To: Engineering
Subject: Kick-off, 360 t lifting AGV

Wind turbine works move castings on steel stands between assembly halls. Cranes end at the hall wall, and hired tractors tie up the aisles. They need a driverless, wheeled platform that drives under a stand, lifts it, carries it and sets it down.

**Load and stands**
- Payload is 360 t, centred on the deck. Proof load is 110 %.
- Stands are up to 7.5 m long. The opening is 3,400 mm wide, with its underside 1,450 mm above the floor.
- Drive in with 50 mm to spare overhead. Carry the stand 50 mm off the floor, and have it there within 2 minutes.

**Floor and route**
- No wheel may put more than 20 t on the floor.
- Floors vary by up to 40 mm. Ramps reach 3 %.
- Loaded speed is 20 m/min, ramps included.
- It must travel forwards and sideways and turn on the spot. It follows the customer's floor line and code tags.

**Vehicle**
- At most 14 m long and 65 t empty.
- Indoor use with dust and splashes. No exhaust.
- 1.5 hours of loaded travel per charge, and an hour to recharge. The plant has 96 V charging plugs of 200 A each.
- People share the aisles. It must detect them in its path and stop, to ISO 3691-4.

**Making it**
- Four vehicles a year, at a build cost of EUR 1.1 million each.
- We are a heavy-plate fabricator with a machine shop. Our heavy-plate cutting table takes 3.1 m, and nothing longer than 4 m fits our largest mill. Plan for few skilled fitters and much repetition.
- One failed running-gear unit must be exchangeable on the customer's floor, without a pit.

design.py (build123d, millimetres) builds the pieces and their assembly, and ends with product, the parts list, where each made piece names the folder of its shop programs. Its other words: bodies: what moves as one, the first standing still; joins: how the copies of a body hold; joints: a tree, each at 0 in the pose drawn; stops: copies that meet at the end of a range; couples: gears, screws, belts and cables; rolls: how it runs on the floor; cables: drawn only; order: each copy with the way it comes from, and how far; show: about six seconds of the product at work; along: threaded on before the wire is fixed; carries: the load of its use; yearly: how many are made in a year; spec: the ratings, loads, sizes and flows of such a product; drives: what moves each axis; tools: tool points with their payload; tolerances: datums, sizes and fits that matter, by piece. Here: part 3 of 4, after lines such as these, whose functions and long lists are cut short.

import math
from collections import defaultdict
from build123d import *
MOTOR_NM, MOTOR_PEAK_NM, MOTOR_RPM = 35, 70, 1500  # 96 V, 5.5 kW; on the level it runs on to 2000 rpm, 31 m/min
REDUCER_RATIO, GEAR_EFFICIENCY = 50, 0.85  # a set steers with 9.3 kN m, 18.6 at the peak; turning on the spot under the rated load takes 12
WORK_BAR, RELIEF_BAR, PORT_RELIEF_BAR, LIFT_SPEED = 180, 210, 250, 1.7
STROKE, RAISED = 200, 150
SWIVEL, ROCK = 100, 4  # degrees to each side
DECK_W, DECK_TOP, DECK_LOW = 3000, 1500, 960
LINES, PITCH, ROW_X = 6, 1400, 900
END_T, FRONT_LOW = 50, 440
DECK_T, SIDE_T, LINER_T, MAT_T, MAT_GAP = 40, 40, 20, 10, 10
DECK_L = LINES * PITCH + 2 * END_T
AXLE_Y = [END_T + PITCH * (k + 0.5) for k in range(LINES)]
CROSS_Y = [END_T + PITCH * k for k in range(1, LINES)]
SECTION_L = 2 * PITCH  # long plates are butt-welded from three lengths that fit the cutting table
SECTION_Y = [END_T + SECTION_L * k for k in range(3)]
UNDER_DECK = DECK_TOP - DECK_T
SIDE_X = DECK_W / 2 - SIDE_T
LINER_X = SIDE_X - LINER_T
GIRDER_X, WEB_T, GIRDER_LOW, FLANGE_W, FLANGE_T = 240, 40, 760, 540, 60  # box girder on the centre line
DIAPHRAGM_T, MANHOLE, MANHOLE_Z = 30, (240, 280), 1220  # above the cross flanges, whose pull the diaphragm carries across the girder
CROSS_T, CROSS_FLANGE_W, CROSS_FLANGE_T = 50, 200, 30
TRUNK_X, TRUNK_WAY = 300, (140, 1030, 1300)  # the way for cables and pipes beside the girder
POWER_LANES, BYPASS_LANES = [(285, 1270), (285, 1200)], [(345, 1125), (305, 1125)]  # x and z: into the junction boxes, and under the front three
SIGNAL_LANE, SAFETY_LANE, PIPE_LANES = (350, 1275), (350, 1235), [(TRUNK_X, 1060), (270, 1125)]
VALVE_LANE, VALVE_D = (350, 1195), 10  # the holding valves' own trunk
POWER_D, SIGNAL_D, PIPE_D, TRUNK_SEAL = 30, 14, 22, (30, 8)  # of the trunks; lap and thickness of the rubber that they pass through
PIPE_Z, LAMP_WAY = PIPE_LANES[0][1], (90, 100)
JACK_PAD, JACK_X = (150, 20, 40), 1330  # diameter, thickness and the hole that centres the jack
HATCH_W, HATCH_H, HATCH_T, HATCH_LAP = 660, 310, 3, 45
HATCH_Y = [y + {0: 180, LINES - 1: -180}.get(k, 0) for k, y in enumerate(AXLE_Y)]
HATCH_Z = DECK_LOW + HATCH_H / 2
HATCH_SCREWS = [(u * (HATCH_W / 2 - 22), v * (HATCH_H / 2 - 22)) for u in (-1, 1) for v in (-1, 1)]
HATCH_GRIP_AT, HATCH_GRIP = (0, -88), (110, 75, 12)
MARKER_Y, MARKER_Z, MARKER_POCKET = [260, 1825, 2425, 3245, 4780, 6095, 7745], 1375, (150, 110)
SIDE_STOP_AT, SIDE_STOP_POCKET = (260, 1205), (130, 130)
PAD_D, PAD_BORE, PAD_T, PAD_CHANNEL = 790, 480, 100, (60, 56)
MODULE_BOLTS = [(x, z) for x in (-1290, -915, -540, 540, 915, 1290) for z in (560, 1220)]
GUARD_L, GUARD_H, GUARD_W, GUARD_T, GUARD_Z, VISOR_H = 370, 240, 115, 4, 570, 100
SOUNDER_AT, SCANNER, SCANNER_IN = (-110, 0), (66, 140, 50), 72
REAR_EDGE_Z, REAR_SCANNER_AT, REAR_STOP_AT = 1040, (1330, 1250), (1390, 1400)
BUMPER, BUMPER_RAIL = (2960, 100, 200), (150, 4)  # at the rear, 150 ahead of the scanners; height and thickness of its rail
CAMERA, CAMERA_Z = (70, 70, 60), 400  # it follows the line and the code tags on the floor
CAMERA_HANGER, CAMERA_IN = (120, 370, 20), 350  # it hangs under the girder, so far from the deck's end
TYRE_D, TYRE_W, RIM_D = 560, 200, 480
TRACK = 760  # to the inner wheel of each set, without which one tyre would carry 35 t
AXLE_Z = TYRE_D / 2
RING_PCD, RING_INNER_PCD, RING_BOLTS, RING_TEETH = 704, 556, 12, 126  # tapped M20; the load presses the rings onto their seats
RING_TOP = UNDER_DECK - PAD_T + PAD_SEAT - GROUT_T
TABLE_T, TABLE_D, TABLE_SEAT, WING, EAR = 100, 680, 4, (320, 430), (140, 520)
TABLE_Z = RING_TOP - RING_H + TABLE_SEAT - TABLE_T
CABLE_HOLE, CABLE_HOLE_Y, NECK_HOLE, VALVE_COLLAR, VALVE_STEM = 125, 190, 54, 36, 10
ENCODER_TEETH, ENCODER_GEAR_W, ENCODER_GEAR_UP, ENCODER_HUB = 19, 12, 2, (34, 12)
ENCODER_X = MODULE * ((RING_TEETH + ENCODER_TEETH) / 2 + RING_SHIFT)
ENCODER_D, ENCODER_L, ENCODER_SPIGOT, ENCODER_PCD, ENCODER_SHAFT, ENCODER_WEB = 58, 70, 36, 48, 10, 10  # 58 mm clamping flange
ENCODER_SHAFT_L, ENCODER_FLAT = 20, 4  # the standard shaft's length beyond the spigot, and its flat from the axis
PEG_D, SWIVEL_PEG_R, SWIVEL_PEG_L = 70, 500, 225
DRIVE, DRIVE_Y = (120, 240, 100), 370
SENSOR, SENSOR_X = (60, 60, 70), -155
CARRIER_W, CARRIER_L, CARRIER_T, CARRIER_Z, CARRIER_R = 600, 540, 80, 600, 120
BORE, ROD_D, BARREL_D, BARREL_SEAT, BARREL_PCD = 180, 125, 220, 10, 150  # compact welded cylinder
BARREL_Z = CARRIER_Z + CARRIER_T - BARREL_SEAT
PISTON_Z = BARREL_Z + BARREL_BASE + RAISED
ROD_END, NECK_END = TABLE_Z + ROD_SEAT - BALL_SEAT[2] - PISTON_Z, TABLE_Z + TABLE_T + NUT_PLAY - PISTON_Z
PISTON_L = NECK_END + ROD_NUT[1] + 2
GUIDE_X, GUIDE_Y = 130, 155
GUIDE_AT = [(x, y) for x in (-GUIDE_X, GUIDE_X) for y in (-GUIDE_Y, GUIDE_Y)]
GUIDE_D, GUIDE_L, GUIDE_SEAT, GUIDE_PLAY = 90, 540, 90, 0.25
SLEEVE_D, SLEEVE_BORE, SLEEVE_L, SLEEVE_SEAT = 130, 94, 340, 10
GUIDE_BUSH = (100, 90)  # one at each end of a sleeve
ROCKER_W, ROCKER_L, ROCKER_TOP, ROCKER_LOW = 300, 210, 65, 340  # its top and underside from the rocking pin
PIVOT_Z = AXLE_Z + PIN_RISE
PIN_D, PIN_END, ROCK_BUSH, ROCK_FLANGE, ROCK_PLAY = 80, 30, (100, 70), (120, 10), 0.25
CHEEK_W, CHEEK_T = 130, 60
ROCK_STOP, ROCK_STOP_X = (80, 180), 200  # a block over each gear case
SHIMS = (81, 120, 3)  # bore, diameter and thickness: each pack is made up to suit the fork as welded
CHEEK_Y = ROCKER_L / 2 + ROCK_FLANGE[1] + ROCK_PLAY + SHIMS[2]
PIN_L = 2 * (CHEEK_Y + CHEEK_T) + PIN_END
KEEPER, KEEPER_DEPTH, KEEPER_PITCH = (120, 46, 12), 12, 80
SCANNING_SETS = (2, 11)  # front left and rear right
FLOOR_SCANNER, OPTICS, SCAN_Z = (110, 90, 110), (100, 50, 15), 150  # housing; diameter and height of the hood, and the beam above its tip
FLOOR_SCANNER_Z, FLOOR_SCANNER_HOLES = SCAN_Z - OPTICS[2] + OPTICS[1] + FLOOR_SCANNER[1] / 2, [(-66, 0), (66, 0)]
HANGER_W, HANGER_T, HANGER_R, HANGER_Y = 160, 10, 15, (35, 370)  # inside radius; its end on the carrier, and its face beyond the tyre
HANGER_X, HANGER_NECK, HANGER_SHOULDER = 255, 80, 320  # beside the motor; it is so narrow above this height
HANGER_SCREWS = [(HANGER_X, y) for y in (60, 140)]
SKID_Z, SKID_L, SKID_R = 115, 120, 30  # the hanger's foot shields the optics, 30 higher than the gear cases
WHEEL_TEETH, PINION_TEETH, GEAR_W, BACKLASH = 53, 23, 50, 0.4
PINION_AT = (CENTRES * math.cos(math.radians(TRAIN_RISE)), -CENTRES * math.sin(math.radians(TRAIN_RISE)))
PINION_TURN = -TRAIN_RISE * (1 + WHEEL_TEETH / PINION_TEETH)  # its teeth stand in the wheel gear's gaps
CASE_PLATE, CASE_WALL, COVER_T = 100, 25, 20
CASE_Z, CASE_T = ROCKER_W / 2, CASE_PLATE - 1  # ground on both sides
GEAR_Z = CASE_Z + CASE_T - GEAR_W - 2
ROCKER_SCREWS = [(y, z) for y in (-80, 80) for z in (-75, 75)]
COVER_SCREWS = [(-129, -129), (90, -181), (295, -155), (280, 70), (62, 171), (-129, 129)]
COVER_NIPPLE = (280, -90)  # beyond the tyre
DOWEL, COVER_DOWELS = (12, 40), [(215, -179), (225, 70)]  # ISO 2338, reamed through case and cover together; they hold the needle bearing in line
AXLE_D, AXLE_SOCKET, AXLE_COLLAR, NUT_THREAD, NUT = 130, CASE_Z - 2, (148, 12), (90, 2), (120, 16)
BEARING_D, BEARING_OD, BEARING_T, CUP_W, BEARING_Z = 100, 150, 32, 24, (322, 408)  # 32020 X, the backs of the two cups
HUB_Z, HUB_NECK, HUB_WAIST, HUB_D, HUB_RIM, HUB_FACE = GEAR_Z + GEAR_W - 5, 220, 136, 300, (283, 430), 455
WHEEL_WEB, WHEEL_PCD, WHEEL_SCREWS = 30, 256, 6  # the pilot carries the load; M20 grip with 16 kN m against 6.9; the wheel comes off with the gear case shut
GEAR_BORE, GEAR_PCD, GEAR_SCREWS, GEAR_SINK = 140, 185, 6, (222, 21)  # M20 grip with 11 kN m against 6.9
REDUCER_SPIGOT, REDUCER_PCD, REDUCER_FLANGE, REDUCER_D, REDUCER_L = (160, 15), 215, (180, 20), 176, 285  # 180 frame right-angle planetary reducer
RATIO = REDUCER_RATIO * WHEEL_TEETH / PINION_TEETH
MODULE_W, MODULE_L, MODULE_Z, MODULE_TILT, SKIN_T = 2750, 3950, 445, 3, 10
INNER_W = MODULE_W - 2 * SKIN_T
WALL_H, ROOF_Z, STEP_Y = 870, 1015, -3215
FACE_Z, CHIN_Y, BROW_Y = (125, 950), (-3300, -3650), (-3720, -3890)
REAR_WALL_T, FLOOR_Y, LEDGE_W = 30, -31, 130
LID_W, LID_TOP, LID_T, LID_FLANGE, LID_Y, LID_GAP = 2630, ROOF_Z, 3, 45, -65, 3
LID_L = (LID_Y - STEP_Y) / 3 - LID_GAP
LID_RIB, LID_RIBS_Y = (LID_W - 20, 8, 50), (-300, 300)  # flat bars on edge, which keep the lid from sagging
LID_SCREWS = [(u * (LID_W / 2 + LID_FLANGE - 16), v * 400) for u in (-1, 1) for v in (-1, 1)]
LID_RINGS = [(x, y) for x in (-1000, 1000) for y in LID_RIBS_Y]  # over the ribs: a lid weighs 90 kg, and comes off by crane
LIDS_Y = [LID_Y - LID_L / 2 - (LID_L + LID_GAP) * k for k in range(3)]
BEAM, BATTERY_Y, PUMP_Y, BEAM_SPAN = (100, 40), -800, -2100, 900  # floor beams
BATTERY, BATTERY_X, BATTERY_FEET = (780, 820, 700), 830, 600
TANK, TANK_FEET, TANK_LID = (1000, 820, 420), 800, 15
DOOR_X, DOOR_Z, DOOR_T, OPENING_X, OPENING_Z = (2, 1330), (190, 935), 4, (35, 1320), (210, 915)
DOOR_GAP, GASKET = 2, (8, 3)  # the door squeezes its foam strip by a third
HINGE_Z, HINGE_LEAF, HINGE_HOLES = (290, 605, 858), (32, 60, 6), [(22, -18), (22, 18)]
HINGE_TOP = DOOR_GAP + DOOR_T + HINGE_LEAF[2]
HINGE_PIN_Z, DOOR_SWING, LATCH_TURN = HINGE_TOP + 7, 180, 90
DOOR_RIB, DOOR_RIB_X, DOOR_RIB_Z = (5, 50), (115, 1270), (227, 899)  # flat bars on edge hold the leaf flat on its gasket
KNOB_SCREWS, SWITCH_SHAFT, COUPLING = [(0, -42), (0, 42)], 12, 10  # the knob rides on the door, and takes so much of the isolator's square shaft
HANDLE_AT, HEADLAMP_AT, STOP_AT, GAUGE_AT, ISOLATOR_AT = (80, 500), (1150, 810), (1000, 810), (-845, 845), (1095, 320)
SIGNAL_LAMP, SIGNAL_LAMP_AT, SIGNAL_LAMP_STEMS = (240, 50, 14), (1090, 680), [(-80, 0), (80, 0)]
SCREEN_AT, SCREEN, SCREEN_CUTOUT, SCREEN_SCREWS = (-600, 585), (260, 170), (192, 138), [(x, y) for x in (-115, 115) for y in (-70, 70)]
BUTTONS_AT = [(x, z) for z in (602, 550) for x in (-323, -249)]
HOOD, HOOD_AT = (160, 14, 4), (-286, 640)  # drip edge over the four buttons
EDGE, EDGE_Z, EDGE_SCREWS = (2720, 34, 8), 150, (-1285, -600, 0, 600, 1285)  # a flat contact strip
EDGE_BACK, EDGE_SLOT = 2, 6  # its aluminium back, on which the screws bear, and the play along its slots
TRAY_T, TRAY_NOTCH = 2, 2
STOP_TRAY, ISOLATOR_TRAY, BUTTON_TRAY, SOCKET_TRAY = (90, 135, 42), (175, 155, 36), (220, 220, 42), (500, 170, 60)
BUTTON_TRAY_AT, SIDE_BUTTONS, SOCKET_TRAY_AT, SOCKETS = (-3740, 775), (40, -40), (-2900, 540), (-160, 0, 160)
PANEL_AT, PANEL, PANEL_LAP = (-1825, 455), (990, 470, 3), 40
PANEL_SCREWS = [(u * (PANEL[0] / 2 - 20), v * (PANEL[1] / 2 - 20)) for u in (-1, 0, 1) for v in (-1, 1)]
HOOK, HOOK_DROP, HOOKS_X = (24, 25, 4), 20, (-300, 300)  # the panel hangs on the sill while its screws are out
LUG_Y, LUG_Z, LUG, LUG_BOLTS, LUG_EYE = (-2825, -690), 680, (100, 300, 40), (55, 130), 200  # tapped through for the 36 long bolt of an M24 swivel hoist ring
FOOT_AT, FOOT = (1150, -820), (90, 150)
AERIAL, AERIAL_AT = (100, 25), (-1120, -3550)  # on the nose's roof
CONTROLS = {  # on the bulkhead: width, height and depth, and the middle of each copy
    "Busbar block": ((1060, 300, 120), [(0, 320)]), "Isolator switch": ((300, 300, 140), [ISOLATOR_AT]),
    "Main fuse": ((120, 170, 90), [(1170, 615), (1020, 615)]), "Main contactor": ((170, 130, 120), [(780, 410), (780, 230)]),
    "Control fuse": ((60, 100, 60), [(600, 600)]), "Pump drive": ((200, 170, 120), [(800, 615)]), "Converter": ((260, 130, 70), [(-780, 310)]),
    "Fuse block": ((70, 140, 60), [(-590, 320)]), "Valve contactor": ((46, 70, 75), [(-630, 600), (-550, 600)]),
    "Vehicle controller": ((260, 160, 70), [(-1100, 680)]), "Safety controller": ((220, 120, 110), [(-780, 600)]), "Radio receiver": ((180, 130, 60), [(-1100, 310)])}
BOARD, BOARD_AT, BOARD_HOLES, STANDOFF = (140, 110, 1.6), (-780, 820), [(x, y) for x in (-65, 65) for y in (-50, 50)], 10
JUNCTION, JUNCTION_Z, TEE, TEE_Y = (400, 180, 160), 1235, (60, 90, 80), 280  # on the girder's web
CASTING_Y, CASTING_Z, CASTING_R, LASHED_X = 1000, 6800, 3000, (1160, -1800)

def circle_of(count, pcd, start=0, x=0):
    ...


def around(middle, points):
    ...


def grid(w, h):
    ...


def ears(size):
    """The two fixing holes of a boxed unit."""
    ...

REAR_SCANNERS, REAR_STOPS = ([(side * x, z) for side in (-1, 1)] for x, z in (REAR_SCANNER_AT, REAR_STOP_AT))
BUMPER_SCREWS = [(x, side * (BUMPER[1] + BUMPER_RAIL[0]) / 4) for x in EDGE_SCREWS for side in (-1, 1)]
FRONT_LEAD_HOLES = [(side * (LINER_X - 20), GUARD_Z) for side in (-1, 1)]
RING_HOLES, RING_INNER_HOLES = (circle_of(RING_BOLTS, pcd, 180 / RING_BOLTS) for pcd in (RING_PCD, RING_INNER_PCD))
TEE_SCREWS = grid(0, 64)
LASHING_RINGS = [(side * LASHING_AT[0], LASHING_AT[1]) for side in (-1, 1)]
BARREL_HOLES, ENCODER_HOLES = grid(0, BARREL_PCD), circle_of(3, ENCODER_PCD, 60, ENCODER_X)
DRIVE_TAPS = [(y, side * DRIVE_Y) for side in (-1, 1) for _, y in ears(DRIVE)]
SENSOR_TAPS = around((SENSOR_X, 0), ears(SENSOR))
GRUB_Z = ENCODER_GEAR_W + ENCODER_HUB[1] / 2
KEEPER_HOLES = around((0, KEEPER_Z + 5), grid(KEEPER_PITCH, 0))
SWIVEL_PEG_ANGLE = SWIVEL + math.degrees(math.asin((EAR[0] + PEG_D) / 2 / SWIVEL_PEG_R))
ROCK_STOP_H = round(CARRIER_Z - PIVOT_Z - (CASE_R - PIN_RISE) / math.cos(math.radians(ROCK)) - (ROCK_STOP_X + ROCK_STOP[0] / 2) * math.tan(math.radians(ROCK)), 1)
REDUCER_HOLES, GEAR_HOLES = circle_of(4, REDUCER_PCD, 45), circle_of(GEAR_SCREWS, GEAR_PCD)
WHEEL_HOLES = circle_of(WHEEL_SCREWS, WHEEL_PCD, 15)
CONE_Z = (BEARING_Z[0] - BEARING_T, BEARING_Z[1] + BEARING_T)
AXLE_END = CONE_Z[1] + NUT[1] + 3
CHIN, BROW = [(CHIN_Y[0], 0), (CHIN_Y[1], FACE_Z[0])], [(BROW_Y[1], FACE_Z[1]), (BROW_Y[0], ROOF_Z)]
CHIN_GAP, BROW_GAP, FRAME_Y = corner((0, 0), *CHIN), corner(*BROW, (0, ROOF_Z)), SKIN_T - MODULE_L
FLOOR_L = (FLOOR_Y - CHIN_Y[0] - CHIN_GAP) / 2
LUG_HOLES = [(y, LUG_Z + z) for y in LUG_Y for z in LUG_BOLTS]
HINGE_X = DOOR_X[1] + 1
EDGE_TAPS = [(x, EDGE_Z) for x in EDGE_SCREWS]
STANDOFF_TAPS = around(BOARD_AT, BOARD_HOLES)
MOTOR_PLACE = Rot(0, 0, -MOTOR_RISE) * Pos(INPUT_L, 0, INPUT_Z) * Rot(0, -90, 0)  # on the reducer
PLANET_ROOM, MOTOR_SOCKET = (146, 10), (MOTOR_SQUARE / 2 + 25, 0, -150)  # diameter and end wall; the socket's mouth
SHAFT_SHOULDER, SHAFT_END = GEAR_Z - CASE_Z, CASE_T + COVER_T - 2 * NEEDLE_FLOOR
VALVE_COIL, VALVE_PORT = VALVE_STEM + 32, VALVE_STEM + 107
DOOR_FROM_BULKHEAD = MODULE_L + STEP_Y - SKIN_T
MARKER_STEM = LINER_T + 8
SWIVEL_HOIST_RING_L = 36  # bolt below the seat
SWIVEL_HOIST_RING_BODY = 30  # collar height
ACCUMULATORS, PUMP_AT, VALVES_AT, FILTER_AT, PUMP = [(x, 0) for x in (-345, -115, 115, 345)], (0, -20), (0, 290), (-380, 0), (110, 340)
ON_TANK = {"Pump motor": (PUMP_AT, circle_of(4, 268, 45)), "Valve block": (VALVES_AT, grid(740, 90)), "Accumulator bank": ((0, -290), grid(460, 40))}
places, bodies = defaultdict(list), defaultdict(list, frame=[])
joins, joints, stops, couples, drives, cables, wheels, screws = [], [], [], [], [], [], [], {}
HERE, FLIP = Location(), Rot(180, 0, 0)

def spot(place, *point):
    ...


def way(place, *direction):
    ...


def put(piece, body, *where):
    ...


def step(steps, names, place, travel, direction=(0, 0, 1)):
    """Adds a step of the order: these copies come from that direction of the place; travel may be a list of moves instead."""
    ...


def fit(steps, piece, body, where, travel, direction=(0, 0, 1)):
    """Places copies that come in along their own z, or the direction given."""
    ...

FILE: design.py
def pattern(place, points, z=0, flip=False):
    return [place * Pos(x, y, z) * (FLIP if flip else HERE) for x, y in points]


def screw_in(steps, m, length, body, where, travel=None):
    screws[f"Screw M{m}x{length}"] = (m, length)
    return fit(steps, f"Screw M{m}x{length}", body, where, travel or length + 2)


def join(kind, one, *others):
    joins.extend([one, other, kind] for other in others)


def group(steps, name, own_steps, place, travel, direction=(0, 0, 1)):
    steps.append({"group": name, "steps": own_steps})
    step(steps, ["@" + name], place, travel, direction)


def hinge(name, on, place, direction=(0, 0, 1), **more):
    joints.append({"name": name, "type": "hinge", "on": on, "moves": name, "at": spot(place, 0, 0, 0), "axis": way(place, *direction), **more})


DOWN, EAST, WEST, BACK, FORE, SKY = (0, 0, -1), (1, 0, 0), (-1, 0, 0), (0, 1, 0), (0, -1, 0), (0, 0, 1)


def upright(y):
    """A plate's place across the vehicle, with its back at y."""
    return Location(Plane.XZ.offset(-y))


def lengthwise(x, y=0):
    return Location(Plane((x, y, 0), BACK, EAST))


def facing(side, x, y, z):
    """A place on the vehicle's side: z outward, y up."""
    return Location(Plane((side * x, y, z), (0, side, 0), (side, 0, 0)))


RING_PIN = 3 + SWIVEL_HOIST_RING_BODY / 2


def hoist_rings(steps, where):
    """Each is screwed in as one unit, and its bail is folded up."""
    folded = Pos(0, 0, RING_PIN) * Rot(-90, 0, 0) * Pos(0, 0, -RING_PIN)
    for place in where:
        unit = put("Hoist ring bolt", "frame", place) + put("Hoist ring collar", "frame", place) + put("Hoist ring", "frame", place * folded)
        step(steps, unit, place, SWIVEL_HOIST_RING_L + 4)


def panel_device(steps, piece, place, t, body="frame", behind=50):
    """A device in a 22 mm hole of a panel t thick, and the nut that draws it tight from behind."""
    fit(steps, piece, body, place, 80)
    fit(steps, "Fixing nut", body, place * Pos(0, 0, -t), behind, DOWN)


def lock_nuts(steps, m, body, where):
    fit(steps, f"Nut M{m}", body, [place * FLIP for place in where], 15)

# ---------------------------------------------------------------- one drive train
def build_train(steps, train, rocker, tag):
    wheel, pinion, rotor = (f"{part} {tag}" for part in ("wheel", "pinion", "rotor"))
    at = lambda z, point=(0, 0): train * Pos(*point, z)
    own, flange = [], at(CASE_Z, PINION_AT)
    motor, meshed = flange * MOTOR_PLACE, Rot(0, 0, PINION_TURN)
    case = fit(own, "Gear case", rocker, at(CASE_Z), 0)
    unit = put("Reducer housing", rocker, flange) + put("Reducer output", pinion, flange * meshed)
    unit += put("Motor stator", rocker, motor) + put("Motor rotor", rotor, motor) + put("Motor brake", rocker, motor)
    step(own, unit, flange, SHAFT_END + 4, DOWN)
    for pair, aside in ((REDUCER_HOLES[:2], -200), (REDUCER_HOLES[2:], 200)):
        screw_in(own, 12, 40, rocker, pattern(flange, pair, -REDUCER_FLANGE[1], True), [(0, 0, 45), (0, aside, 0)])
    pinion_gear = fit(own, "Pinion", pinion, at(GEAR_Z, PINION_AT) * meshed, SHAFT_END - SHAFT_SHOULDER + 2)
    join("press", pinion_gear, unit[1])
    group(steps, f"case with gearmotor {tag}", own, train, 2 * ROCKER_W)
    fit(steps, "Bolt M20x55", rocker, pattern(at(CASE_Z + CASE_WALL), ROCKER_SCREWS), 57)

    own = []
    hub = fit(own, "Hub", wheel, train, 0)
    for place in (at(BEARING_Z[0]) * FLIP, at(BEARING_Z[1])):
        rings = put("Bearing cup", wheel, place) + put("Bearing cone", rocker, place)
        step(own, rings, place, 90)
        join("press", rings[0], hub)
    sealed = []
    cover = fit(sealed, "Case cover", rocker, at(CASE_Z + CASE_T), 0)
    join("press", fit(sealed, "Hub seal", rocker, at(CASE_Z + CASE_T), COVER_T + 2, DOWN), cover)
    join("press", fit(sealed, "Needle bearing", rocker, at(CASE_Z + CASE_T, PINION_AT), COVER_T + 2, DOWN), cover)
    fit(sealed, "Grease nipple", rocker, at(CASE_Z + CASE_T + COVER_T, COVER_NIPPLE), 20)
    group(own, f"cover with seal {tag}", sealed, train, 30, DOWN)
    wheel_gear = fit(own, "Wheel gear", wheel, at(GEAR_Z), 10, DOWN)
    screw_in(own, 20, 60, wheel, pattern(at(GEAR_Z + GEAR_SINK[1]), GEAR_HOLES, flip=True))
    group(steps, f"hub with gear {tag}", own, train, AXLE_END - GEAR_Z + 5)
    fit(steps, "Lock nut", rocker, at(CONE_Z[1]), 45)
    join("press", case, *fit(steps, "Dowel", rocker, pattern(at(CASE_Z + CASE_T + COVER_T - DOWEL[1]), COVER_DOWELS), DOWEL[1] + 2))
    fit(steps, "Bolt M10x40", rocker, pattern(at(CASE_Z + CASE_T + COVER_T), COVER_SCREWS), 42)
    join("press", fit(steps, "Hub cap", wheel, at(HUB_FACE), 30), hub)
    core, tyre = put("Wheel core", wheel, train) + put("Tyre", wheel, at(TRACK / 2))
    step(steps, [core, tyre], train, TYRE_W)
    screw_in(steps, 20, 60, wheel, pattern(at(HUB_RIM[1] + WHEEL_WEB), WHEEL_HOLES))

    outward = 1 if way(train, *SKY)[0] > 0 else -1
    hinge(wheel, rocker, at(GEAR_Z), (0, 0, outward))
    hinge(pinion, rocker, at(GEAR_Z, PINION_AT), (0, 0, outward))
    hinge(rotor, rocker, motor)
    couples.extend([
        {"follows": pinion, "drive": wheel, "ratio": -WHEEL_TEETH / PINION_TEETH, "between": [pinion_gear, wheel_gear]},
        {"follows": rotor, "drive": pinion, "ratio": REDUCER_RATIO, "between": [unit[3], unit[1]], "unit": True}])
    torque = RATIO * GEAR_EFFICIENCY
    drives.append({"joint": wheel, "by": [unit[2], unit[3]], "rated": MOTOR_NM * torque, "peak": MOTOR_PEAK_NM * torque, "speed": 6 * MOTOR_RPM / RATIO, "brake": True})
    wheels.append([wheel, tyre])
    return case


# ---------------------------------------------------------------- one wheel set
def train_place(base, turn):
    return base * Rot(0, 0, turn) * Location(Plane((0, 0, AXLE_Z), FORE, EAST))


def build_set(order, base, n, pegs):
    swivel, lift, rock, encoder = (f"{axis} {n}" for axis in ("swivel", "lift", "rock", "encoder"))
    at = lambda z, x=0, y=0: base * Pos(x, y, z)
    pivot = base * Location(Plane((0, 0, PIVOT_Z), WEST, BACK))  # z along the rocking pin, y up
    steps, axle = [], []

    carrier = fit(steps, "Carrier", lift, at(CARRIER_Z), 0)
    cheeks = [fit(steps, "Cheek", lift, pivot * Rot(0, turn, 0) * Pos(0, 0, CHEEK_Y), 20, FORE) for turn in (0, 180)]
    rock_stops = fit(steps, "Rock stop", lift, pattern(at(CARRIER_Z - ROCK_STOP_H), [(ROCK_STOP_X, 0), (-ROCK_STOP_X, 0)]), 20, DOWN)
    guides = pattern(at(CARRIER_Z + CARRIER_T - SLEEVE_SEAT), GUIDE_AT)
    sleeves = fit(steps, "Guide sleeve", lift, guides, SLEEVE_SEAT + 5)
    join("weld", carrier, *cheeks, *rock_stops, *sleeves)
    for piece, turn, out, pair in (("Tower end", 0, GUIDE_Y, sleeves[::2]), ("Tower end", 180, GUIDE_Y, sleeves[1::2]),
                                   ("Tower side", 90, GUIDE_X, sleeves[2:]), ("Tower side", 270, GUIDE_X, sleeves[:2])):
        join("weld", fit(steps, piece, lift, at(CARRIER_Z + CARRIER_T) * Rot(0, 0, turn) * upright(-out - SLEEVE_D / 2), 100), carrier, *pair)
    for end in (FLIP, Pos(0, 0, SLEEVE_L)):
        bushes = fit(steps, "Guide bush", lift, [place * end for place in guides], GUIDE_BUSH[1] + CARRIER_T)
        joins.extend([bush, sleeve, "press"] for bush, sleeve in zip(bushes, sleeves))
    screw_in(steps, 8, 16, lift, at(CARRIER_Z + CARRIER_T, SENSOR_X), SLEEVE_L + 20)
    barrel, piston = put("Barrel", lift, at(BARREL_Z)) + put("Piston", swivel, at(PISTON_Z))
    step(steps, [barrel, piston], base, SLEEVE_L + 20)
    screw_in(steps, 12, 90, lift, pattern(at(CARRIER_Z), BARREL_HOLES, flip=True))
    step(steps, put("Seat ball", swivel, at(PISTON_Z + ROD_END)) + put("Seat socket", swivel, at(PISTON_Z + ROD_END)), base, PISTON_L - ROD_END + 5)

    rocker = fit(axle, "Rocker", rock, pivot, 0)
    for turn in (0, 180):
        join("press", fit(axle, "Rocker bush", rock, pivot * Rot(0, turn, 0) * Pos(0, 0, ROCKER_L / 2), ROCK_BUSH[1] + 5), rocker)
        join("press", fit(axle, "Axle", rock, train_place(base, turn), AXLE_SOCKET + 5), rocker)
    group(steps, f"rocker with axles {n}", axle, base, 320, DOWN)
    fit(steps, "Shim pack", lift, [pivot * Pos(0, 0, z) for z in (CHEEK_Y - SHIMS[2], -CHEEK_Y)], 320, FORE)
    fit(steps, "Rocking pin", lift, pivot * Pos(0, 0, -CHEEK_Y - CHEEK_T), PIN_L)
    fit(steps, "Keeper", lift, pivot * Pos(0, 0, CHEEK_Y + CHEEK_T), KEEPER[0], EAST)
    screw_in(steps, 12, 30, lift, pattern(pivot, KEEPER_HOLES, CHEEK_Y + CHEEK_T + KEEPER[2]))
    cases = [build_train(steps, train_place(base, turn), rock, f"{n} {side}") for turn, side in ((0, "outer"), (180, "inner"))]
    if n in SCANNING_SETS:
        fit(steps, "Scanner hanger", lift, at(0, HANGER_X), HANGER_Y[1], BACK)
        screw_in(steps, 12, 30, lift, pattern(at(CARRIER_Z + CARRIER_T + HANGER_T), HANGER_SCREWS))
        scanner = base * Location(Plane((HANGER_X, HANGER_Y[1], FLOOR_SCANNER_Z), WEST, BACK))
        fit(steps, "Floor scanner", lift, scanner, SKID_L + 5)
        screw_in(steps, 8, 16, lift, pattern(scanner, FLOOR_SCANNER_HOLES, 4))

    own, top = [], TABLE_Z + TABLE_T
    table = fit(own, "Turntable", swivel, at(TABLE_Z), 0)
    join("press", table, *fit(own, "Guide rod", swivel, pattern(at(TABLE_Z), GUIDE_AT), GUIDE_SEAT + 5, DOWN))
    screw_in(own, 16, 40, swivel, pattern(at(top), GUIDE_AT))
    step(own, put("Slewing inner ring", swivel, at(top - TABLE_SEAT)) + put("Slewing outer ring", "frame", at(top - TABLE_SEAT)), base, 20)
    screw_in(own, 20, 130, swivel, pattern(at(TABLE_Z), RING_INNER_HOLES, flip=True))
    sensing = put("Encoder body", swivel, at(top - ENCODER_WEB, ENCODER_X)) + put("Encoder shaft", encoder, at(top - ENCODER_WEB, ENCODER_X))
    step(own, sensing, base, 110, DOWN)
    screw_in(own, 4, 16, swivel, pattern(at(top), ENCODER_HOLES))
    gear_top = top + ENCODER_GEAR_UP + ENCODER_HUB[1] + ENCODER_GEAR_W
    encoder_gear = fit(own, "Encoder gear", encoder, at(gear_top, ENCODER_X) * FLIP, 70, DOWN)
    fit(own, "Set screw", encoder, at(gear_top - GRUB_Z, ENCODER_X + ENCODER_FLAT + 10 - 0.01) * Rot(0, 90, 0), 20)
    fit(own, "Servo drive", swivel, [at(TABLE_Z, 0, side * DRIVE_Y) * Rot(180, 0, 90) for side in (-1, 1)], 20)
    fit(own, "Stroke sensor", swivel, at(TABLE_Z, SENSOR_X) * FLIP, 20)
    screw_in(own, 8, 16, swivel, pattern(at(TABLE_Z - 4), DRIVE_TAPS + SENSOR_TAPS, flip=True))
    group(steps, f"turntable {n}", own, base, 380)
    fit(steps, "Rod nut", swivel, at(PISTON_Z + NECK_END), 20)
    fit(steps, "Holding valve", swivel, at(PISTON_Z + PISTON_L), 70)
    group(order, f"wheel set {n}", steps, base, 500, DOWN)
    screw_in(order, 20, 130, "frame", pattern(at(UNDER_DECK), RING_HOLES))

    # the swivel has no motor: its two wheels steer it through the floor by turning against each other, and their brakes hold it
    hinge(swivel, "frame", at(top), range=[-SWIVEL, SWIVEL])
    joints.append({"name": lift, "type": "slide", "on": swivel, "moves": lift, "at": spot(at(BARREL_Z), 0, 0, 0), "axis": DOWN, "range": [-RAISED, STROKE - RAISED]})
    # nothing locks the rocker: it follows an uneven floor at any height; over a flat one it has to be drawn up to swing
    hinge(rock, lift, pivot, range=[-ROCK, ROCK], after={lift: -RAISED / 2})
    hinge(encoder, swivel, at(top, ENCODER_X))
    couples.append({"follows": encoder, "drive": swivel, "ratio": RING_TEETH / ENCODER_TEETH, "between": [encoder_gear, f"Slewing outer ring-{n}"]})
    stops.extend([
        {"joint": swivel, "at": SWIVEL, "between": [table, pegs[0]]}, {"joint": swivel, "at": -SWIVEL, "between": [table, pegs[1]]},
        {"joint": lift, "at": -RAISED, "between": [piston, barrel]}, {"joint": lift, "at": STROKE - RAISED, "between": [piston, barrel]},
        {"joint": rock, "at": -ROCK, "between": [cases[0], rock_stops[0]]}, {"joint": rock, "at": ROCK, "between": [cases[1], rock_stops[1]]}])
    newtons_a_bar = 0.1 * math.pi * BORE ** 2 / 4
    drives.append({"joint": lift, "by": [piston, barrel], "rated": round(WORK_BAR * newtons_a_bar), "peak": round(RELIEF_BAR * newtons_a_bar), "speed": LIFT_SPEED, "brake": True})


SETS = [(side, Pos(side * ROW_X, y, 0) * Rot(0, 0, 90 - 90 * side)) for y in AXLE_Y for side in (1, -1)]


# ---------------------------------------------------------------- the frame, welded upside down on its deck plates
def splice(order, name, lengths, travel=50):
    """Lengths of plate that are butt-welded from both sides on the bench, and then go into the frame as one."""
    own, names = [], []
    for piece, place in lengths:
        names += put(piece, "frame", place)
        step(own, names[-1:], HERE, 50 * bool(own), BACK)
        join("weld", names[-1], *names[-2:-1])
    group(order, name, own, HERE, travel, DOWN)
    return names


HANGERS = [end * upright(CAMERA_IN + CAMERA_HANGER[2]) for end in (HERE, Pos(0, DECK_L, 0) * Rot(0, 0, 180))]


def build_frame(order):
    weld = lambda one, *others: join("weld", one, *others)
    deck = []
    for y in AXLE_Y:
        deck.append(fit(order, "Deck plate", "frame", Pos(0, y, UNDER_DECK), 50 * bool(deck), BACK))
        weld(deck[-1], *deck[-2:-1])
    pads = fit(order, "Bearing pad", "frame", [base * Pos(0, 0, UNDER_DECK - PAD_T) for _, base in SETS], 50, DOWN)
    corners = [circle_of(1, 2 * SWIVEL_PEG_R, turn * SWIVEL_PEG_ANGLE)[0] for turn in (1, -1)]
    pegs = fit(order, "Swivel stop", "frame", [place for _, base in SETS for place in pattern(base, corners, UNDER_DECK - SWIVEL_PEG_L)], 50, DOWN)
    for k, pad in enumerate(pads):
        weld(deck[k // 2], pad, *pegs[2 * k:2 * k + 2])
    webs = [splice(order, f"girder web {j}", [("Girder web", lengthwise(x, y)) for y in SECTION_Y]) for j, x in enumerate((GIRDER_X - WEB_T, -GIRDER_X), 1)]
    webs = list(zip(*webs))
    for k, pair in enumerate(webs):
        for web in pair:
            weld(web, *deck[2 * k:2 * k + 2])
    for k, plate in enumerate(fit(order, "Diaphragm", "frame", [upright(y + DIAPHRAGM_T / 2) for y in CROSS_Y], 710, FORE)):
        weld(plate, *webs[k // 2])
    crossing = [(k, j, Pos(0, y, 0) * Rot(0, 0, 180 * j)) for k, y in enumerate(CROSS_Y) for j in (0, 1)]
    members = fit(order, "Cross member", "frame", [place * upright(CROSS_T / 2) for _, _, place in crossing], 50, FORE)
    flanges = fit(order, "Cross flange", "frame", [place * Pos(0, 0, DECK_LOW) for _, _, place in crossing], 50, DOWN)
    for (k, j, place), member, flange in zip(crossing, members, flanges):
        weld(member, deck[k], deck[k + 1], webs[k // 2][j], flange)
        weld(flange, webs[k // 2][j])
        if k in (0, len(CROSS_Y) - 1):
            weld(flange, fit(order, "Jacking pad", "frame", place * Pos(JACK_X, 0, DECK_LOW - JACK_PAD[1]), 20, DOWN))
    lengths = splice(order, "girder flange", [("Girder flange", Pos(0, y + SECTION_L / 2, GIRDER_LOW - FLANGE_T)) for y in SECTION_Y])
    for length, pair in zip(lengths, webs):
        weld(length, *pair)
    for length, place in zip(lengths[::2], HANGERS):
        weld(length, fit(order, "Camera hanger", "frame", place, 50, FORE))
    sides = []
    for j, (liner_x, side_x) in enumerate(((LINER_X, SIDE_X), (-SIDE_X, -DECK_W / 2))):
        row = lambda piece, x: [(f"{name} {piece}", lengthwise(x, y)) for name, y in zip(("Front", "Middle", "Rear"), SECTION_Y)]
        liners = splice(order, f"liner {j + 1}", row("liner", liner_x))
        sides.append(splice(order, f"side {j + 1}", row("side plate", side_x), 600))
        for k, (liner, plate) in enumerate(zip(liners, sides[j])):
            weld(liner, *deck[2 * k:2 * k + 2], *members[4 * k + j:4 * k + 4:2], *flanges[4 * k + j:4 * k + 4:2])
            weld(plate, liner, *deck[2 * k:2 * k + 2])
    sides = list(zip(*sides))
    front = fit(order, "Front plate", "frame", upright(END_T), 50)
    weld(front, deck[0], *webs[0], *sides[0], lengths[0])
    weld(fit(order, "Rear plate", "frame", upright(DECK_L), 50, DOWN), deck[-1], *webs[-1], *sides[-1], lengths[-1])
    for side in (1, -1):
        place = guard_place(side)
        guard = fit(order, "Scanner guard", "frame", place, 50, WEST)
        visor = fit(order, "Guard visor", "frame", Pos(side * (DECK_W / 2 - GUARD_W / 2 - GUARD_T) - GUARD_W / 2 + GUARD_T, 0, GUARD_Z + GUARD_H / 2) * upright(4 * GUARD_T - GUARD_L), 50, BACK)
        weld(guard, front, visor)
    for pad, (_, base) in zip(pads, SETS):
        grout = put("Bearing grout", "frame", base * Pos(0, 0, RING_TOP))
        order.append({"put": grout, "in_place": "poured"})
        join("glue", *grout, pad)
    return pegs


def guard_place(side):
    return Location(Plane((side * DECK_W / 2, -GUARD_L / 2, GUARD_Z), BACK, (-side, 0, 0)))


def fit_boxed(steps, piece, where, size, aside=(), length=16):
    travel = [(0, 0, size[2] + 20), *aside] if aside else size[2] + 20
    fit(steps, piece, "frame", where, travel)
    screw_in(steps, 8, length, "frame", [screw for place in where for screw in pattern(place, ears(size), 4)], travel)


REAR = Location(Plane((0, DECK_L, 0), WEST, BACK))


def equip_frame(order):
    for side in (1, -1):
        behind = Pos(0, END_T + TRUNK_SEAL[1] / 2, 0) * Rot(0, 0, 90 - 90 * side) * upright(TRUNK_SEAL[1] / 2)
        join("glue", fit(order, "Trunk seal", "frame", behind, 20, (0, 0, -side)), "Front plate-1")
        fit_boxed(order, "Junction box", [facing(side, GIRDER_X, y, JUNCTION_Z) for y in AXLE_Y], JUNCTION)
        tees = [facing(side, GIRDER_X, y + TEE_Y, PIPE_Z) for y in AXLE_Y]
        fit(order, "Tee block", "frame", tees, 30)
        screw_in(order, 8, 30, "frame", [screw for place in tees for screw in pattern(place, TEE_SCREWS, 12)], TEE[2] + 40)
        fit(order, "Marker lamp", "frame", [facing(side, SIDE_X, y, MARKER_Z) for y in MARKER_Y], 80)
        fit(order, "Fixing nut", "frame", [facing(side, LINER_X, y, MARKER_Z) for y in MARKER_Y], 20, DOWN)
        fit(order, "Side stop", "frame", facing(side, SIDE_X, *SIDE_STOP_AT), 70)
        scanner = Location(Plane((side * (DECK_W / 2 - SCANNER_IN), -GUARD_L, GUARD_Z), EAST, FORE))
        fit_boxed(order, "Scanner", [scanner], SCANNER, length=20)
        lock_nuts(order, 8, "frame", pattern(scanner, ears(SCANNER), -GUARD_T))
        panel_device(order, "Sounder", facing(side, DECK_W / 2, SOUNDER_AT[0] - GUARD_L / 2, GUARD_Z), GUARD_T)
    hoist_rings(order, pattern(upright(0), LASHING_RINGS))
    fit_boxed(order, "Scanner", pattern(REAR, REAR_SCANNERS), SCANNER)
    fit(order, "Rear bumper", "frame", REAR * Pos(0, REAR_EDGE_Z), 60)
    screw_in(order, 8, 16, "frame", pattern(REAR * Pos(0, REAR_EDGE_Z), BUMPER_SCREWS, BUMPER_RAIL[1]))
    fit(order, "Side stop", "frame", pattern(REAR, REAR_STOPS), 30)
    for hanger in HANGERS:
        fit_boxed(order, "Track camera", [hanger * Pos(0, CAMERA_Z) * Rot(0, 180, 0)], CAMERA)


def close_frame(order, pads):
    lids = fit(order, "Deck lid", "frame", [base * Pos(0, 0, UNDER_DECK) for _, base in SETS], 50)
    joins.extend([lid, pad, "rests"] for lid, pad in zip(lids, pads))
    mats = fit(order, "Deck mat", "frame", [Pos(0, y, DECK_TOP) for y in AXLE_Y], 30)
    joins.extend([mat, f"Deck plate-{k + 1}", "rests"] for k, mat in enumerate(mats))
    for side in (1, -1):
        hatches = [facing(side, DECK_W / 2, y, HATCH_Z) for y in HATCH_Y]
        for k, place in enumerate(hatches):
            own = []
            fit(own, "Side hatch", "frame", place, 0)
            panel_device(own, "Hatch grip", place * Pos(*HATCH_GRIP_AT, HATCH_T), HATCH_T)
            group(order, f"hatch {len(places['Side hatch'])}", own, place, 30)
        screw_in(order, 8, 16, "frame", [screw for place in hatches for screw in pattern(place, HATCH_SCREWS, HATCH_T)])
    return mats


# ---------------------------------------------------------------- the power module
MOD = Pos(0, 0, MODULE_Z) * Rot(-MODULE_TILT, 0, 0)
FACE, BULKHEAD = MOD * upright(-MODULE_L), MOD * upright(STEP_Y - SKIN_T)
BEAM_TOP = SKIN_T + BEAM[1]


def on_wall(side, y, z, inward=0):
    return MOD * facing(side, MODULE_W / 2 - inward, y, z)


def strip_place(start, toward):
    """A strip of skin whose outer face runs from start toward another point of the side's outline, going round by the nose."""
    along = (Vector(0, *toward) - Vector(0, *start)).normalized()
    return MOD * Location(Plane((0, *start), WEST, Vector(WEST).cross(along)))

def build_module(order):
    steps = []
    right = fit(steps, "Module side", "frame", MOD * lengthwise(INNER_W / 2), 0)
    plates = [("Module floor", strip_place((FLOOR_Y - k * FLOOR_L, 0), CHIN[0])) for k in (0, 1)]
    plates += [("Chin slope", strip_place(*CHIN) * Pos(0, CHIN_GAP, 0)), ("Chin flat", strip_place(CHIN[1], (FRAME_Y, FACE_Z[0]))),
               ("Door frame", MOD * upright(FRAME_Y)), ("Brow flat", strip_place((FRAME_Y, FACE_Z[1]), BROW[0])), ("Brow slope", strip_place(*BROW)),
               ("Nose roof", strip_place((BROW_Y[0] + BROW_GAP, ROOF_Z), (0, ROOF_Z))), ("Bulkhead", MOD * upright(STEP_Y)), ("Module back", upright(0))]
    plates += [("Floor beam", MOD * Pos(0, y + end * BEAM_SPAN / 2, SKIN_T)) for y in (BATTERY_Y, PUMP_Y) for end in (1, -1)]
    plates += [("Floor beam", MOD * Pos(0, FOOT_AT[1], SKIN_T))]  # takes the feet's load to the sides
    between = []
    for piece, place in plates:
        between += put(piece, "frame", place)
        step(steps, between[-1:], HERE, 30, WEST)
    ledges = put("Ledge", "frame", *[MOD * Pos(side * INNER_W / 2, 0, WALL_H - SKIN_T * (side > 0)) * Rot(0, 90 - 90 * side, 0) for side in (1, -1)])
    step(steps, ledges, HERE, MODULE_W, WEST)
    join("weld", "Module back-1", *ledges)
    left = fit(steps, "Module side", "frame", MOD * lengthwise(-MODULE_W / 2), 30, DOWN)
    join("weld", right, *between)
    join("weld", left, *between)
    for a, b in ((0, 1), (3, 4), (4, 5), (7, 8), (1, 8), (0, 10), (0, 11), (0, 12), (1, 13), (0, 14)):
        join("weld", between[a], between[b])
    feet = fit(steps, "Parking foot", "frame", [MOD * Pos(side * FOOT_AT[0], FOOT_AT[1], -FOOT[1]) for side in (1, -1)], 30, DOWN)
    join("weld", between[0], *feet)
    for side, wall, ledge in zip((1, -1), (right, left), ledges):
        trays = [fit(steps, piece, "frame", on_wall(side, *at, SKIN_T), 200, DOWN) for piece, at in (("Button recess", BUTTON_TRAY_AT), ("Socket recess", SOCKET_TRAY_AT))]
        join("weld", wall, *trays, ledge)
    for side in (1, -1):
        fit(steps, "Lifting lug", "frame", [on_wall(side, y, LUG_Z) for y in LUG_Y], 30)
        fit(steps, "Bolt M20x80", "frame", [on_wall(side, y, z, -LUG[2]) for y, z in LUG_HOLES], 85)
        fit(steps, "Nut M20", "frame", [on_wall(side, y, z, SKIN_T) * FLIP for y, z in LUG_HOLES], 200)
        hoist_rings(steps, [on_wall(side, y, LUG_Z + LUG_EYE, -LUG[2]) for y in LUG_Y])
        for piece, z in zip(("Palm stop", "Reset button"), SIDE_BUTTONS):
            panel_device(steps, piece, on_wall(side, BUTTON_TRAY_AT[0], BUTTON_TRAY_AT[1] + z, SKIN_T + BUTTON_TRAY[2]), TRAY_T)
        sockets = [on_wall(side, SOCKET_TRAY_AT[0] + y, SOCKET_TRAY_AT[1], SKIN_T + SOCKET_TRAY[2]) for y in SOCKETS]
        fit(steps, "Charging socket", "frame", sockets, 150)
        fit(steps, "Socket nut", "frame", [place * Pos(0, 0, -TRAY_T) for place in sockets], 75, DOWN)
        fit(steps, "Socket cap", "frame", sockets, 60)
    panel_device(steps, "Aerial", MOD * Pos(*AERIAL_AT, ROOF_Z), SKIN_T, behind=[(0, 0, -200), (0, -600, 0)])
    for piece, (size, middles) in CONTROLS.items():
        x, z = middles[-1]
        over_sill = [(0, 100, 0) if x else (size[0] / 2 + 100, 200, 0), (0, 0, 800)]  # the middle one also passes beside the post
        fit_boxed(steps, piece, pattern(BULKHEAD, middles), size, over_sill if z - size[1] / 2 < OPENING_Z[0] else [])
    fit(steps, "Standoff", "frame", pattern(BULKHEAD, STANDOFF_TAPS), 20)
    fit(steps, "Stop board", "frame", BULKHEAD * Pos(*BOARD_AT, STANDOFF), 20)
    screw_in(steps, 3, 6, "frame", pattern(BULKHEAD, STANDOFF_TAPS, STANDOFF + BOARD[2]))
    fit(steps, "Safety edge", "frame", FACE * Pos(0, EDGE_Z), 30)
    screw_in(steps, 6, 12, "frame", pattern(FACE, EDGE_TAPS, EDGE_BACK))
    for side, name in ((-1, "Left door"), (1, "Right door")):
        build_door(steps, side, name)
    group(order, "power module", steps, HERE, 400, FORE)
    for side in (1, -1):
        fit(order, "Bolt M24x70", "frame", pattern(upright(-REAR_WALL_T), [at for at in MODULE_BOLTS if side * at[0] > 0]), [(0, 0, 75), (-side * 150, 0, 0)])

    packs = [MOD * Pos(side * BATTERY_X, BATTERY_Y, BEAM_TOP) * Rot(0, 0, 90 - 90 * side) for side in (1, -1)]
    fit(order, "Battery", "frame", packs, 900)
    tank = MOD * Pos(0, PUMP_Y, BEAM_TOP)
    lid = tank * Pos(0, 0, TANK[2])
    own = []
    fit(own, "Oil tank", "frame", tank, 0)
    for piece, (at, holes) in ON_TANK.items():
        fit(own, piece, "frame", lid * Pos(*at), PUMP[1] + 10)
        screw_in(own, 12, 35, "frame", pattern(lid * Pos(*at), holes, 20))
    group(order, "hydraulic unit", own, MOD, 900)
    boxes = [MOD * Pos(side * BATTERY_X, PUMP_Y, BEAM_TOP) for side in (1, -1)]
    fit(order, "Charge box", "frame", boxes, 900)
    skids = [(place, BATTERY_FEET) for place in packs + boxes] + [(tank, TANK_FEET)]
    screw_in(order, 12, 30, "frame", [screw for place, feet in skids for screw in pattern(place, grid(feet, BEAM_SPAN), 10)])
    for side in (1, -1):
        own, panel = [], on_wall(side, *PANEL_AT)
        hooks = [panel * Pos(x - HOOK[2] / 2, PANEL_LAP - PANEL[1] / 2) * Rot(0, 90, 0) for x in HOOKS_X]
        join("weld", fit(own, "Service panel", "frame", panel, 0), *fit(own, "Panel hook", "frame", hooks, 20, EAST))
        group(order, f"service panel {len(places['Service panel'])}", own, panel, [(0, HOOK_DROP + 2, 0), (0, 0, 2 * HOOK[0])])
        screw_in(order, 8, 16, "frame", pattern(panel, PANEL_SCREWS, PANEL[2]))
    join("glue", fit(order, "Roof seal", "frame", upright(0), 200, BACK), "Module back-1")
    lids = [MOD * Pos(0, y, WALL_H) for y in LIDS_Y]
    covers = []
    for place in lids:
        own = []
        covers.append(fit(own, "Module lid", "frame", place, 0))
        join("weld", covers[-1], *fit(own, "Lid rib", "frame", pattern(place, [(0, y) for y in LID_RIBS_Y], LID_TOP - WALL_H - LID_T), 150, DOWN))
        join("weld", covers[-1], *fit(own, "Lid ring", "frame", pattern(place, LID_RINGS, LID_TOP - WALL_H), 20))
        group(order, f"lid {len(covers)}", own, place, 200)
    seals = fit(order, "Lid seal", "frame", [place * Pos(0, -LID_L / 2, LID_TOP - WALL_H) for place in lids], 20)
    joins.extend([seal, cover, "glue"] for seal, cover in zip(seals, covers))
    screw_in(order, 8, 16, "frame", [screw for place in lids for screw in pattern(place, LID_SCREWS, LID_T)])


def build_door(steps, side, name):
    swing, latch = name.lower(), name.lower().replace("door", "latch")
    own, inside, outside = [], FACE * Pos(0, 0, DOOR_GAP), FACE * Pos(0, 0, DOOR_GAP + DOOR_T)
    at = lambda point: outside * Pos(side * point[0], point[1])
    leaf = fit(own, name, swing, inside, 0)
    join("weld", leaf, fit(own, "Stop recess", swing, at(STOP_AT) * Pos(0, 0, -DOOR_T), 20, DOWN))
    ribs = fit(own, "Door rib", swing, pattern(inside, [(side * sum(DOOR_RIB_X) / 2, z) for z in DOOR_RIB_Z]), 20, DOWN)
    stile = fit(own, "Door stile", swing, inside * Pos(side * (DOOR_RIB_X[0] - DOOR_RIB[0] / 2), sum(DOOR_RIB_Z) / 2) * Rot(0, 0, 90), 60, DOWN)
    join("weld", leaf, *ribs, stile)
    join("weld", stile, *ribs)
    if side < 0:
        join("weld", leaf, fit(own, "Button hood", swing, outside * Pos(*HOOD_AT) * Rot(90, 0, 0), 20, BACK))
    else:
        join("weld", leaf, fit(own, "Isolator recess", swing, inside * Pos(*ISOLATOR_AT), 60, DOWN))
        knob = inside * Pos(*ISOLATOR_AT, -ISOLATOR_TRAY[2])
        fit(own, "Isolator knob", swing, knob, 80)
        screw_in(own, 6, 25, swing, pattern(knob, KNOB_SCREWS, 14), 60)
        lock_nuts(own, 6, swing, pattern(knob, KNOB_SCREWS, -TRAY_T))
    gasket = fit(own, f"{name} gasket", swing, inside, 20, DOWN)
    join("glue", gasket, leaf)
    if side < 0:
        screen = outside * Pos(*SCREEN_AT)
        step(own, put("Touch screen", swing, screen) + put("Screen glass", swing, screen), screen, 50)
        screw_in(own, 6, 25, swing, pattern(screen, SCREEN_SCREWS, 14))
        lock_nuts(own, 6, swing, pattern(screen, SCREEN_SCREWS, -DOOR_T))
        for piece, point in zip(("Battery gauge", "Start button", "Halt button", "Mode button", "Mode button"), [GAUGE_AT, *BUTTONS_AT]):
            panel_device(own, piece, outside * Pos(*point), DOOR_T, body=swing)
    panel_device(own, "Stop button", at(STOP_AT) * Pos(0, 0, -DOOR_T - STOP_TRAY[2]), TRAY_T, body=swing)
    step(own, put("Headlamp", swing, at(HEADLAMP_AT)) + put("Headlamp lens", swing, at(HEADLAMP_AT)), outside, 30)
    fit(own, "Signal lamp", swing, at(SIGNAL_LAMP_AT), 30)
    handle = put("Door handle", swing, at(HANDLE_AT)) + put("Handle lever", latch, at(HANDLE_AT))
    step(own, handle, outside, 30)
    fit(own, "Fixing nut", swing, [at(point) * Pos(0, 0, -DOOR_T) for point in (HEADLAMP_AT, HANDLE_AT, *around(SIGNAL_LAMP_AT, SIGNAL_LAMP_STEMS))], 25, DOWN)
    fit(own, "Door cam", latch, at(HANDLE_AT) * Rot(0, 0, 90 - 90 * side), 20, DOWN)
    hinges = [FACE * Pos(side * HINGE_X, z) * Rot(0, 0, 90 - 90 * side) for z in HINGE_Z]
    for place in hinges:
        leaves = put("Frame hinge", "frame", place) + put("Door hinge", swing, place)
        step(own, leaves, place, 20)
    on_door = [(-x, y) for x, y in HINGE_HOLES]
    screw_in(own, 6, 20, swing, [screw for place in hinges for screw in pattern(place, on_door, HINGE_TOP)])
    lock_nuts(own, 6, swing, [nut for place in hinges for nut in pattern(place, on_door, DOOR_GAP)])
    group(steps, f"{swing} with its fittings", own, FACE, [(side * 35, 0, 0), (0, 0, 200)])
    steps[-1]["turn"] = {"at": spot(FACE, side * OPENING_X[0], 0, -SKIN_T), "axis": way(FACE, 0, -side, 0), "angle": 1}  # its cam hooks behind the post
    screw_in(steps, 6, 20, "frame", [screw for place in hinges for screw in pattern(place, HINGE_HOLES, HINGE_TOP)])

    # the module's lean swings the 38 kg door with 13 N m at most; its three friction hinges hold 21
    hinge(swing, "frame", FACE * Pos(side * HINGE_X, HINGE_Z[1], HINGE_PIN_Z), (0, side, 0), range=[0, DOOR_SWING], after={latch: LATCH_TURN}, holds_by=leaves)
    # the lever folds into its dish and locks there; only its turn is drawn
    hinge(latch, swing, at(HANDLE_AT), (0, 0, -side), range=[0, LATCH_TURN], holds_by=handle)
    stops.append({"joint": swing, "at": DOOR_SWING, "between": leaves})


order = []
swivel_stops = build_frame(order)
equip_frame(order)
for number, (_, set_place) in enumerate(SETS, 1):
    build_set(order, set_place, number, swivel_stops[2 * number - 2:2 * number])
build_module(order)
deck_mats = close_frame(order, [f"Bearing pad-{k + 1}" for k in range(len(SETS))])
join("rests", fit(order, "Stand", "frame", HERE, 100), deck_mats[1], *deck_mats[4:])
join("rests", *put("Turbine casting", "frame", Location(Plane((0, CASTING_Y, CASTING_Z), WEST, BACK))), "Stand-1")
step(order, ["Turbine casting-1"], HERE, 100)


# ================================================================ cables, pipes and hoses
# Their ties, clips, edge guards and end fittings are left out
POWER, SIGNAL, HOSE, PIPE = "#d9601a rubber", "grey rubber", "black rubber", "zinc steel"


def cable(d, finish, *legs):
    """A run by way of its corners, which are rounded to five diameters. A leg is (body, place, corner, corner, ...)."""
    corners = [(body, Vector(*spot(place, *point))) for body, place, *points in legs for point in points]
    runs = [b - a for (_, a), (_, b) in zip(corners, corners[1:])]
    through = [(*corners[0], runs[0])]
    for k, (body, corner) in enumerate(corners[1:-1]):
        before, after = runs[k:k + 2]
        room = min(before.length / (1 if k == 0 else 2), after.length / (1 if k == len(runs) - 2 else 2))
        back = min(room, max(5 * d * math.tan(math.radians(before.get_angle(after)) / 2), 2 * d))
        through += [(body, corner - before.normalized() * back, before), (body, corner + after.normalized() * back, after)]
    through.append((*corners[-1], runs[-1]))
    kept = [p for p, q in zip(through, through[1:]) if (p[1] - q[1]).length > d / 2] + through[-1:]
    cables.append({"d": d, "finish": finish, "through": [[body, [round(v, 2) for v in at], [round(v, 4) for v in along.normalized()]] for body, at, along in kept]})


def fixed(d, finish, place, *corners):
    cable(d, finish, ("frame", place, *corners))


def wire_set(side, base, n):
    swivel, lift, rock = (f"{axis} {n}" for axis in ("swivel", "lift", "rock"))
    web, top, drive_z = GIRDER_X - ROW_X, TABLE_Z + TABLE_T, TABLE_Z - DRIVE[2] / 2
    box_top, over, near, end = JUNCTION_Z + JUNCTION[1] / 2, UNDER_DECK - PAD_CHANNEL[1] + 16, DRIVE_Y - DRIVE[0] / 2, DRIVE[1] / 2
    for s, turn in ((-1, 0), (1, 180)):
        loop = [(175, s * 16, over + 15), (175, s * (CABLE_HOLE_Y + 5), over - 45), (-20, s * CABLE_HOLE_Y, over - 25)]  # slack for the swivel's whole range
        cable(28, POWER, ("frame", base, (web + 40, s * 30, box_top), (web + 40, s * 30, over), (-PAD_D / 2 - 40, s * 15, over), (-PAD_BORE / 2 + 40, s * 15, over), (-80, s * 52, over)),
              (swivel, base, *loop, (-20, s * CABLE_HOLE_Y, drive_z - 15), (-20, s * near, drive_z - 15)))
        motor, bow = train_place(base, turn) * Pos(*PINION_AT, CASE_Z) * MOTOR_PLACE, -s * (end + 140)  # the bow takes up the stroke
        cable(26, HOSE, (swivel, base, (-s * end, s * DRIVE_Y, drive_z), (bow, s * DRIVE_Y, drive_z)), (rock, motor, (MOTOR_SOCKET[0] + 200, *MOTOR_SOCKET[1:]), MOTOR_SOCKET))
    tee, port, coil, high = web + TEE[2], PISTON_Z + PISTON_L + VALVE_PORT, PISTON_Z + PISTON_L + VALVE_COIL, over + 26
    fixed(16, HOSE, base, (tee, side * TEE_Y, PIPE_Z), (tee + 80, side * TEE_Y, PIPE_Z), (tee + 80, side * TEE_Y, high), (tee + 80, 0, high), (-150, 0, high), (-60, 0, port), (-20, 0, port))
    beside_hose = lambda s: ("frame", base, (web + 100, s * 70, box_top), (web + 100, s * 70, over), (-PAD_D / 2 - 60, s * 60, over), (-PAD_D / 2 - 20, s * 20, high),
                             (20 - PAD_BORE / 2, s * 20, high), (-190, s * 80, high), (-150, s * 130, coil))
    cable(5, SIGNAL, beside_hose(-1), (swivel, base, (0, -100, coil), (170, -100, coil), (170, 0, coil), (105, 0, coil)))
    if n in SCANNING_SETS:
        tied_y, tied_z = HANGER_Y[1] + 15, CARRIER_Z + CARRIER_T + HANGER_T + 10
        cable(7, SIGNAL, beside_hose(1), (swivel, base, (0, 90, coil), (150, 90, coil), (120, CABLE_HOLE_Y, coil), (22, CABLE_HOLE_Y, coil), (22, CABLE_HOLE_Y, drive_z),
                                          (22, near - 40, drive_z), (-GUIDE_X, near - 40, drive_z)),
              (lift, base, (-HANGER_X, near - 40, tied_z + 200), (-GUIDE_X, near - 40, tied_z), (HANGER_X, near - 40, tied_z), (HANGER_X, tied_y, tied_z), (HANGER_X, tied_y, FLOOR_SCANNER_Z + FLOOR_SCANNER[1] / 2)))
    inputs = DRIVE_Y - 40
    cable(6, SIGNAL, (swivel, base, (ENCODER_X, 0, top - ENCODER_WEB - ENCODER_L), (ENCODER_X, 0, drive_z - 10), (end + 100, -inputs, drive_z - 10), (end, -inputs, drive_z - 10)))
    cable(5, SIGNAL, (swivel, base, (SENSOR_X - SENSOR[0] / 2, 0, drive_z + 10), (SENSOR_X - 70, 0, drive_z + 10), (SENSOR_X - 70, inputs, drive_z + 10), (-end, inputs, drive_z + 10)))
    cable(1, "stainless steel", (swivel, base, (SENSOR_X, 0, TABLE_Z - SENSOR[2])), (lift, base, (SENSOR_X, 0, CARRIER_Z + CARRIER_T + 8)))  # the draw wire


def wire_deck(side):
    run = lambda d, finish, *corners: fixed(d, finish, HERE, *[(side * x, y, z) for x, y, z in corners])
    reach, tee_x = JUNCTION[0] / 2, TEE[0] / 2
    for k, (a, b) in enumerate(zip(AXLE_Y, AXLE_Y[1:])):
        for d, (x, z) in ((SIGNAL_D, SIGNAL_LANE), (SIGNAL_D, SAFETY_LANE), (VALVE_D, VALVE_LANE)):
            run(d, SIGNAL, (x, a + reach, z), (x, b - reach, z))
        if k != LINES // 2 - 1:  # front and rear half are zones of their own
            for x, z in POWER_LANES:
                run(POWER_D, POWER, (x, a + reach, z), (x, b - reach, z))
            run(PIPE_D, PIPE, (TRUNK_X, a + TEE_Y + tee_x, PIPE_Z), (TRUNK_X, b + TEE_Y - tee_x, PIPE_Z))
    lamp = SIDE_X - MARKER_STEM
    for a, b in zip(MARKER_Y, MARKER_Y[1:]):
        run(6, SIGNAL, (lamp, a + 4, MARKER_Z), (LINER_X - 45, a + 4, MARKER_Z), (LINER_X - 45, b - 4, MARKER_Z), (lamp, b - 4, MARKER_Z))
    x, y, (hole_x, _) = GIRDER_X + JUNCTION[2] - 16, END_T + 40, FRONT_LEAD_HOLES[1]
    glands = [JUNCTION_Z + 75 - 30 * k for k in range(6)]  # a row for the thin leads, in the end boxes
    start = lambda k, y: [(x, AXLE_Y[0] - reach, glands[k]), (x, y, glands[k])]
    run(6, SIGNAL, *start(0, y + 40), (LINER_X - 45, y + 40, MARKER_Z), (LINER_X - 45, MARKER_Y[0] - 4, MARKER_Z), (lamp, MARKER_Y[0] - 4, MARKER_Z))
    run(6, SIGNAL, *start(1, y + 20), (LINER_X - 45, y + 20, SIDE_STOP_AT[1]), (LINER_X - 45, *SIDE_STOP_AT), (LINER_X, *SIDE_STOP_AT))
    run(6, SIGNAL, *start(2, y), (hole_x + 4, y, glands[2]), (hole_x + 4, y, GUARD_Z), (hole_x + 4, -GUARD_L, GUARD_Z))
    sounder = SOUNDER_AT[0] - GUARD_L / 2
    run(5, SIGNAL, *start(3, y + 10), (hole_x - 6, y + 10, glands[3]), (hole_x - 6, y + 10, GUARD_Z), (hole_x - 6, -150, GUARD_Z), (hole_x - 6, -220, GUARD_Z + 20), (hole_x - 6, sounder, GUARD_Z + 20),
        (DECK_W / 2 - 45, sounder, GUARD_Z), (DECK_W / 2 - 14, sounder, GUARD_Z))
    rear = lambda d, *corners: run(d, SIGNAL, *[(u, DECK_L - v, z) for u, v, z in corners])
    for k, ((to_x, z), depth) in enumerate(((REAR_STOP_AT, LINER_T), (REAR_SCANNER_AT, 0))):
        rear(6, *start(k, y + 10), (to_x, y + 10, z), (to_x, depth, z))
    if side > 0:
        rear(5, *start(3, y + 10), (TRUNK_X, y + 10, REAR_EDGE_Z), (TRUNK_X, 0, REAR_EDGE_Z))
        under, beside, to_y = GIRDER_LOW - FLANGE_T - 20, CAMERA_HANGER[0] / 2 + 20, CAMERA_IN + CAMERA_HANGER[2] + CAMERA[2] / 2
        corners = [*start(4, to_y), (x, to_y, under), (beside, to_y, under), (beside, to_y, CAMERA_Z), (CAMERA[0] / 2, to_y, CAMERA_Z)]
        run(7, SIGNAL, *corners)
        rear(7, *corners)


def terminal(piece, u=0, v=0, copy=0):
    """A point on the face of a unit on the bulkhead."""
    size, middles = CONTROLS[piece]
    return middles[copy][0] + u, middles[copy][1] + v, size[2]


def patch(d, finish, start, end, out):
    """A lead in the nose, which crosses so far in front of the bulkhead."""
    fixed(d, finish, BULKHEAD, start, (*start[:2], out), (*end[:2], out), end)


def door_lead(d, side, k, at, depth, end):
    """The k-th lead from a door. It is tied along the door's back, and hangs beside the hinges in a loop that lets the door fold right back."""
    x, back, top, low = side * (1200 - 14 * k), DOOR_FROM_BULKHEAD - 120 - 10 * k, 760, 480 - 16 * k
    out = DOOR_FROM_BULKHEAD - 230 - 8 * k + 20 * (side > 0)
    cable(d, SIGNAL, (("right door", "left door")[side < 0], BULKHEAD, (*at, DOOR_FROM_BULKHEAD + DOOR_GAP + DOOR_T - depth), (*at, back), (x, top, back)),
          ("frame", BULKHEAD, (x, low, back), (x, low, out), (*end[:2], out), end))


def into_nose(x, z, out, end):
    """The leg of a lead that comes through the bulkhead at x and z, and crosses so far in front of it to its terminal."""
    return "frame", BULKHEAD, (x, z, out), (end[0], z, out), (*end[:2], out), end
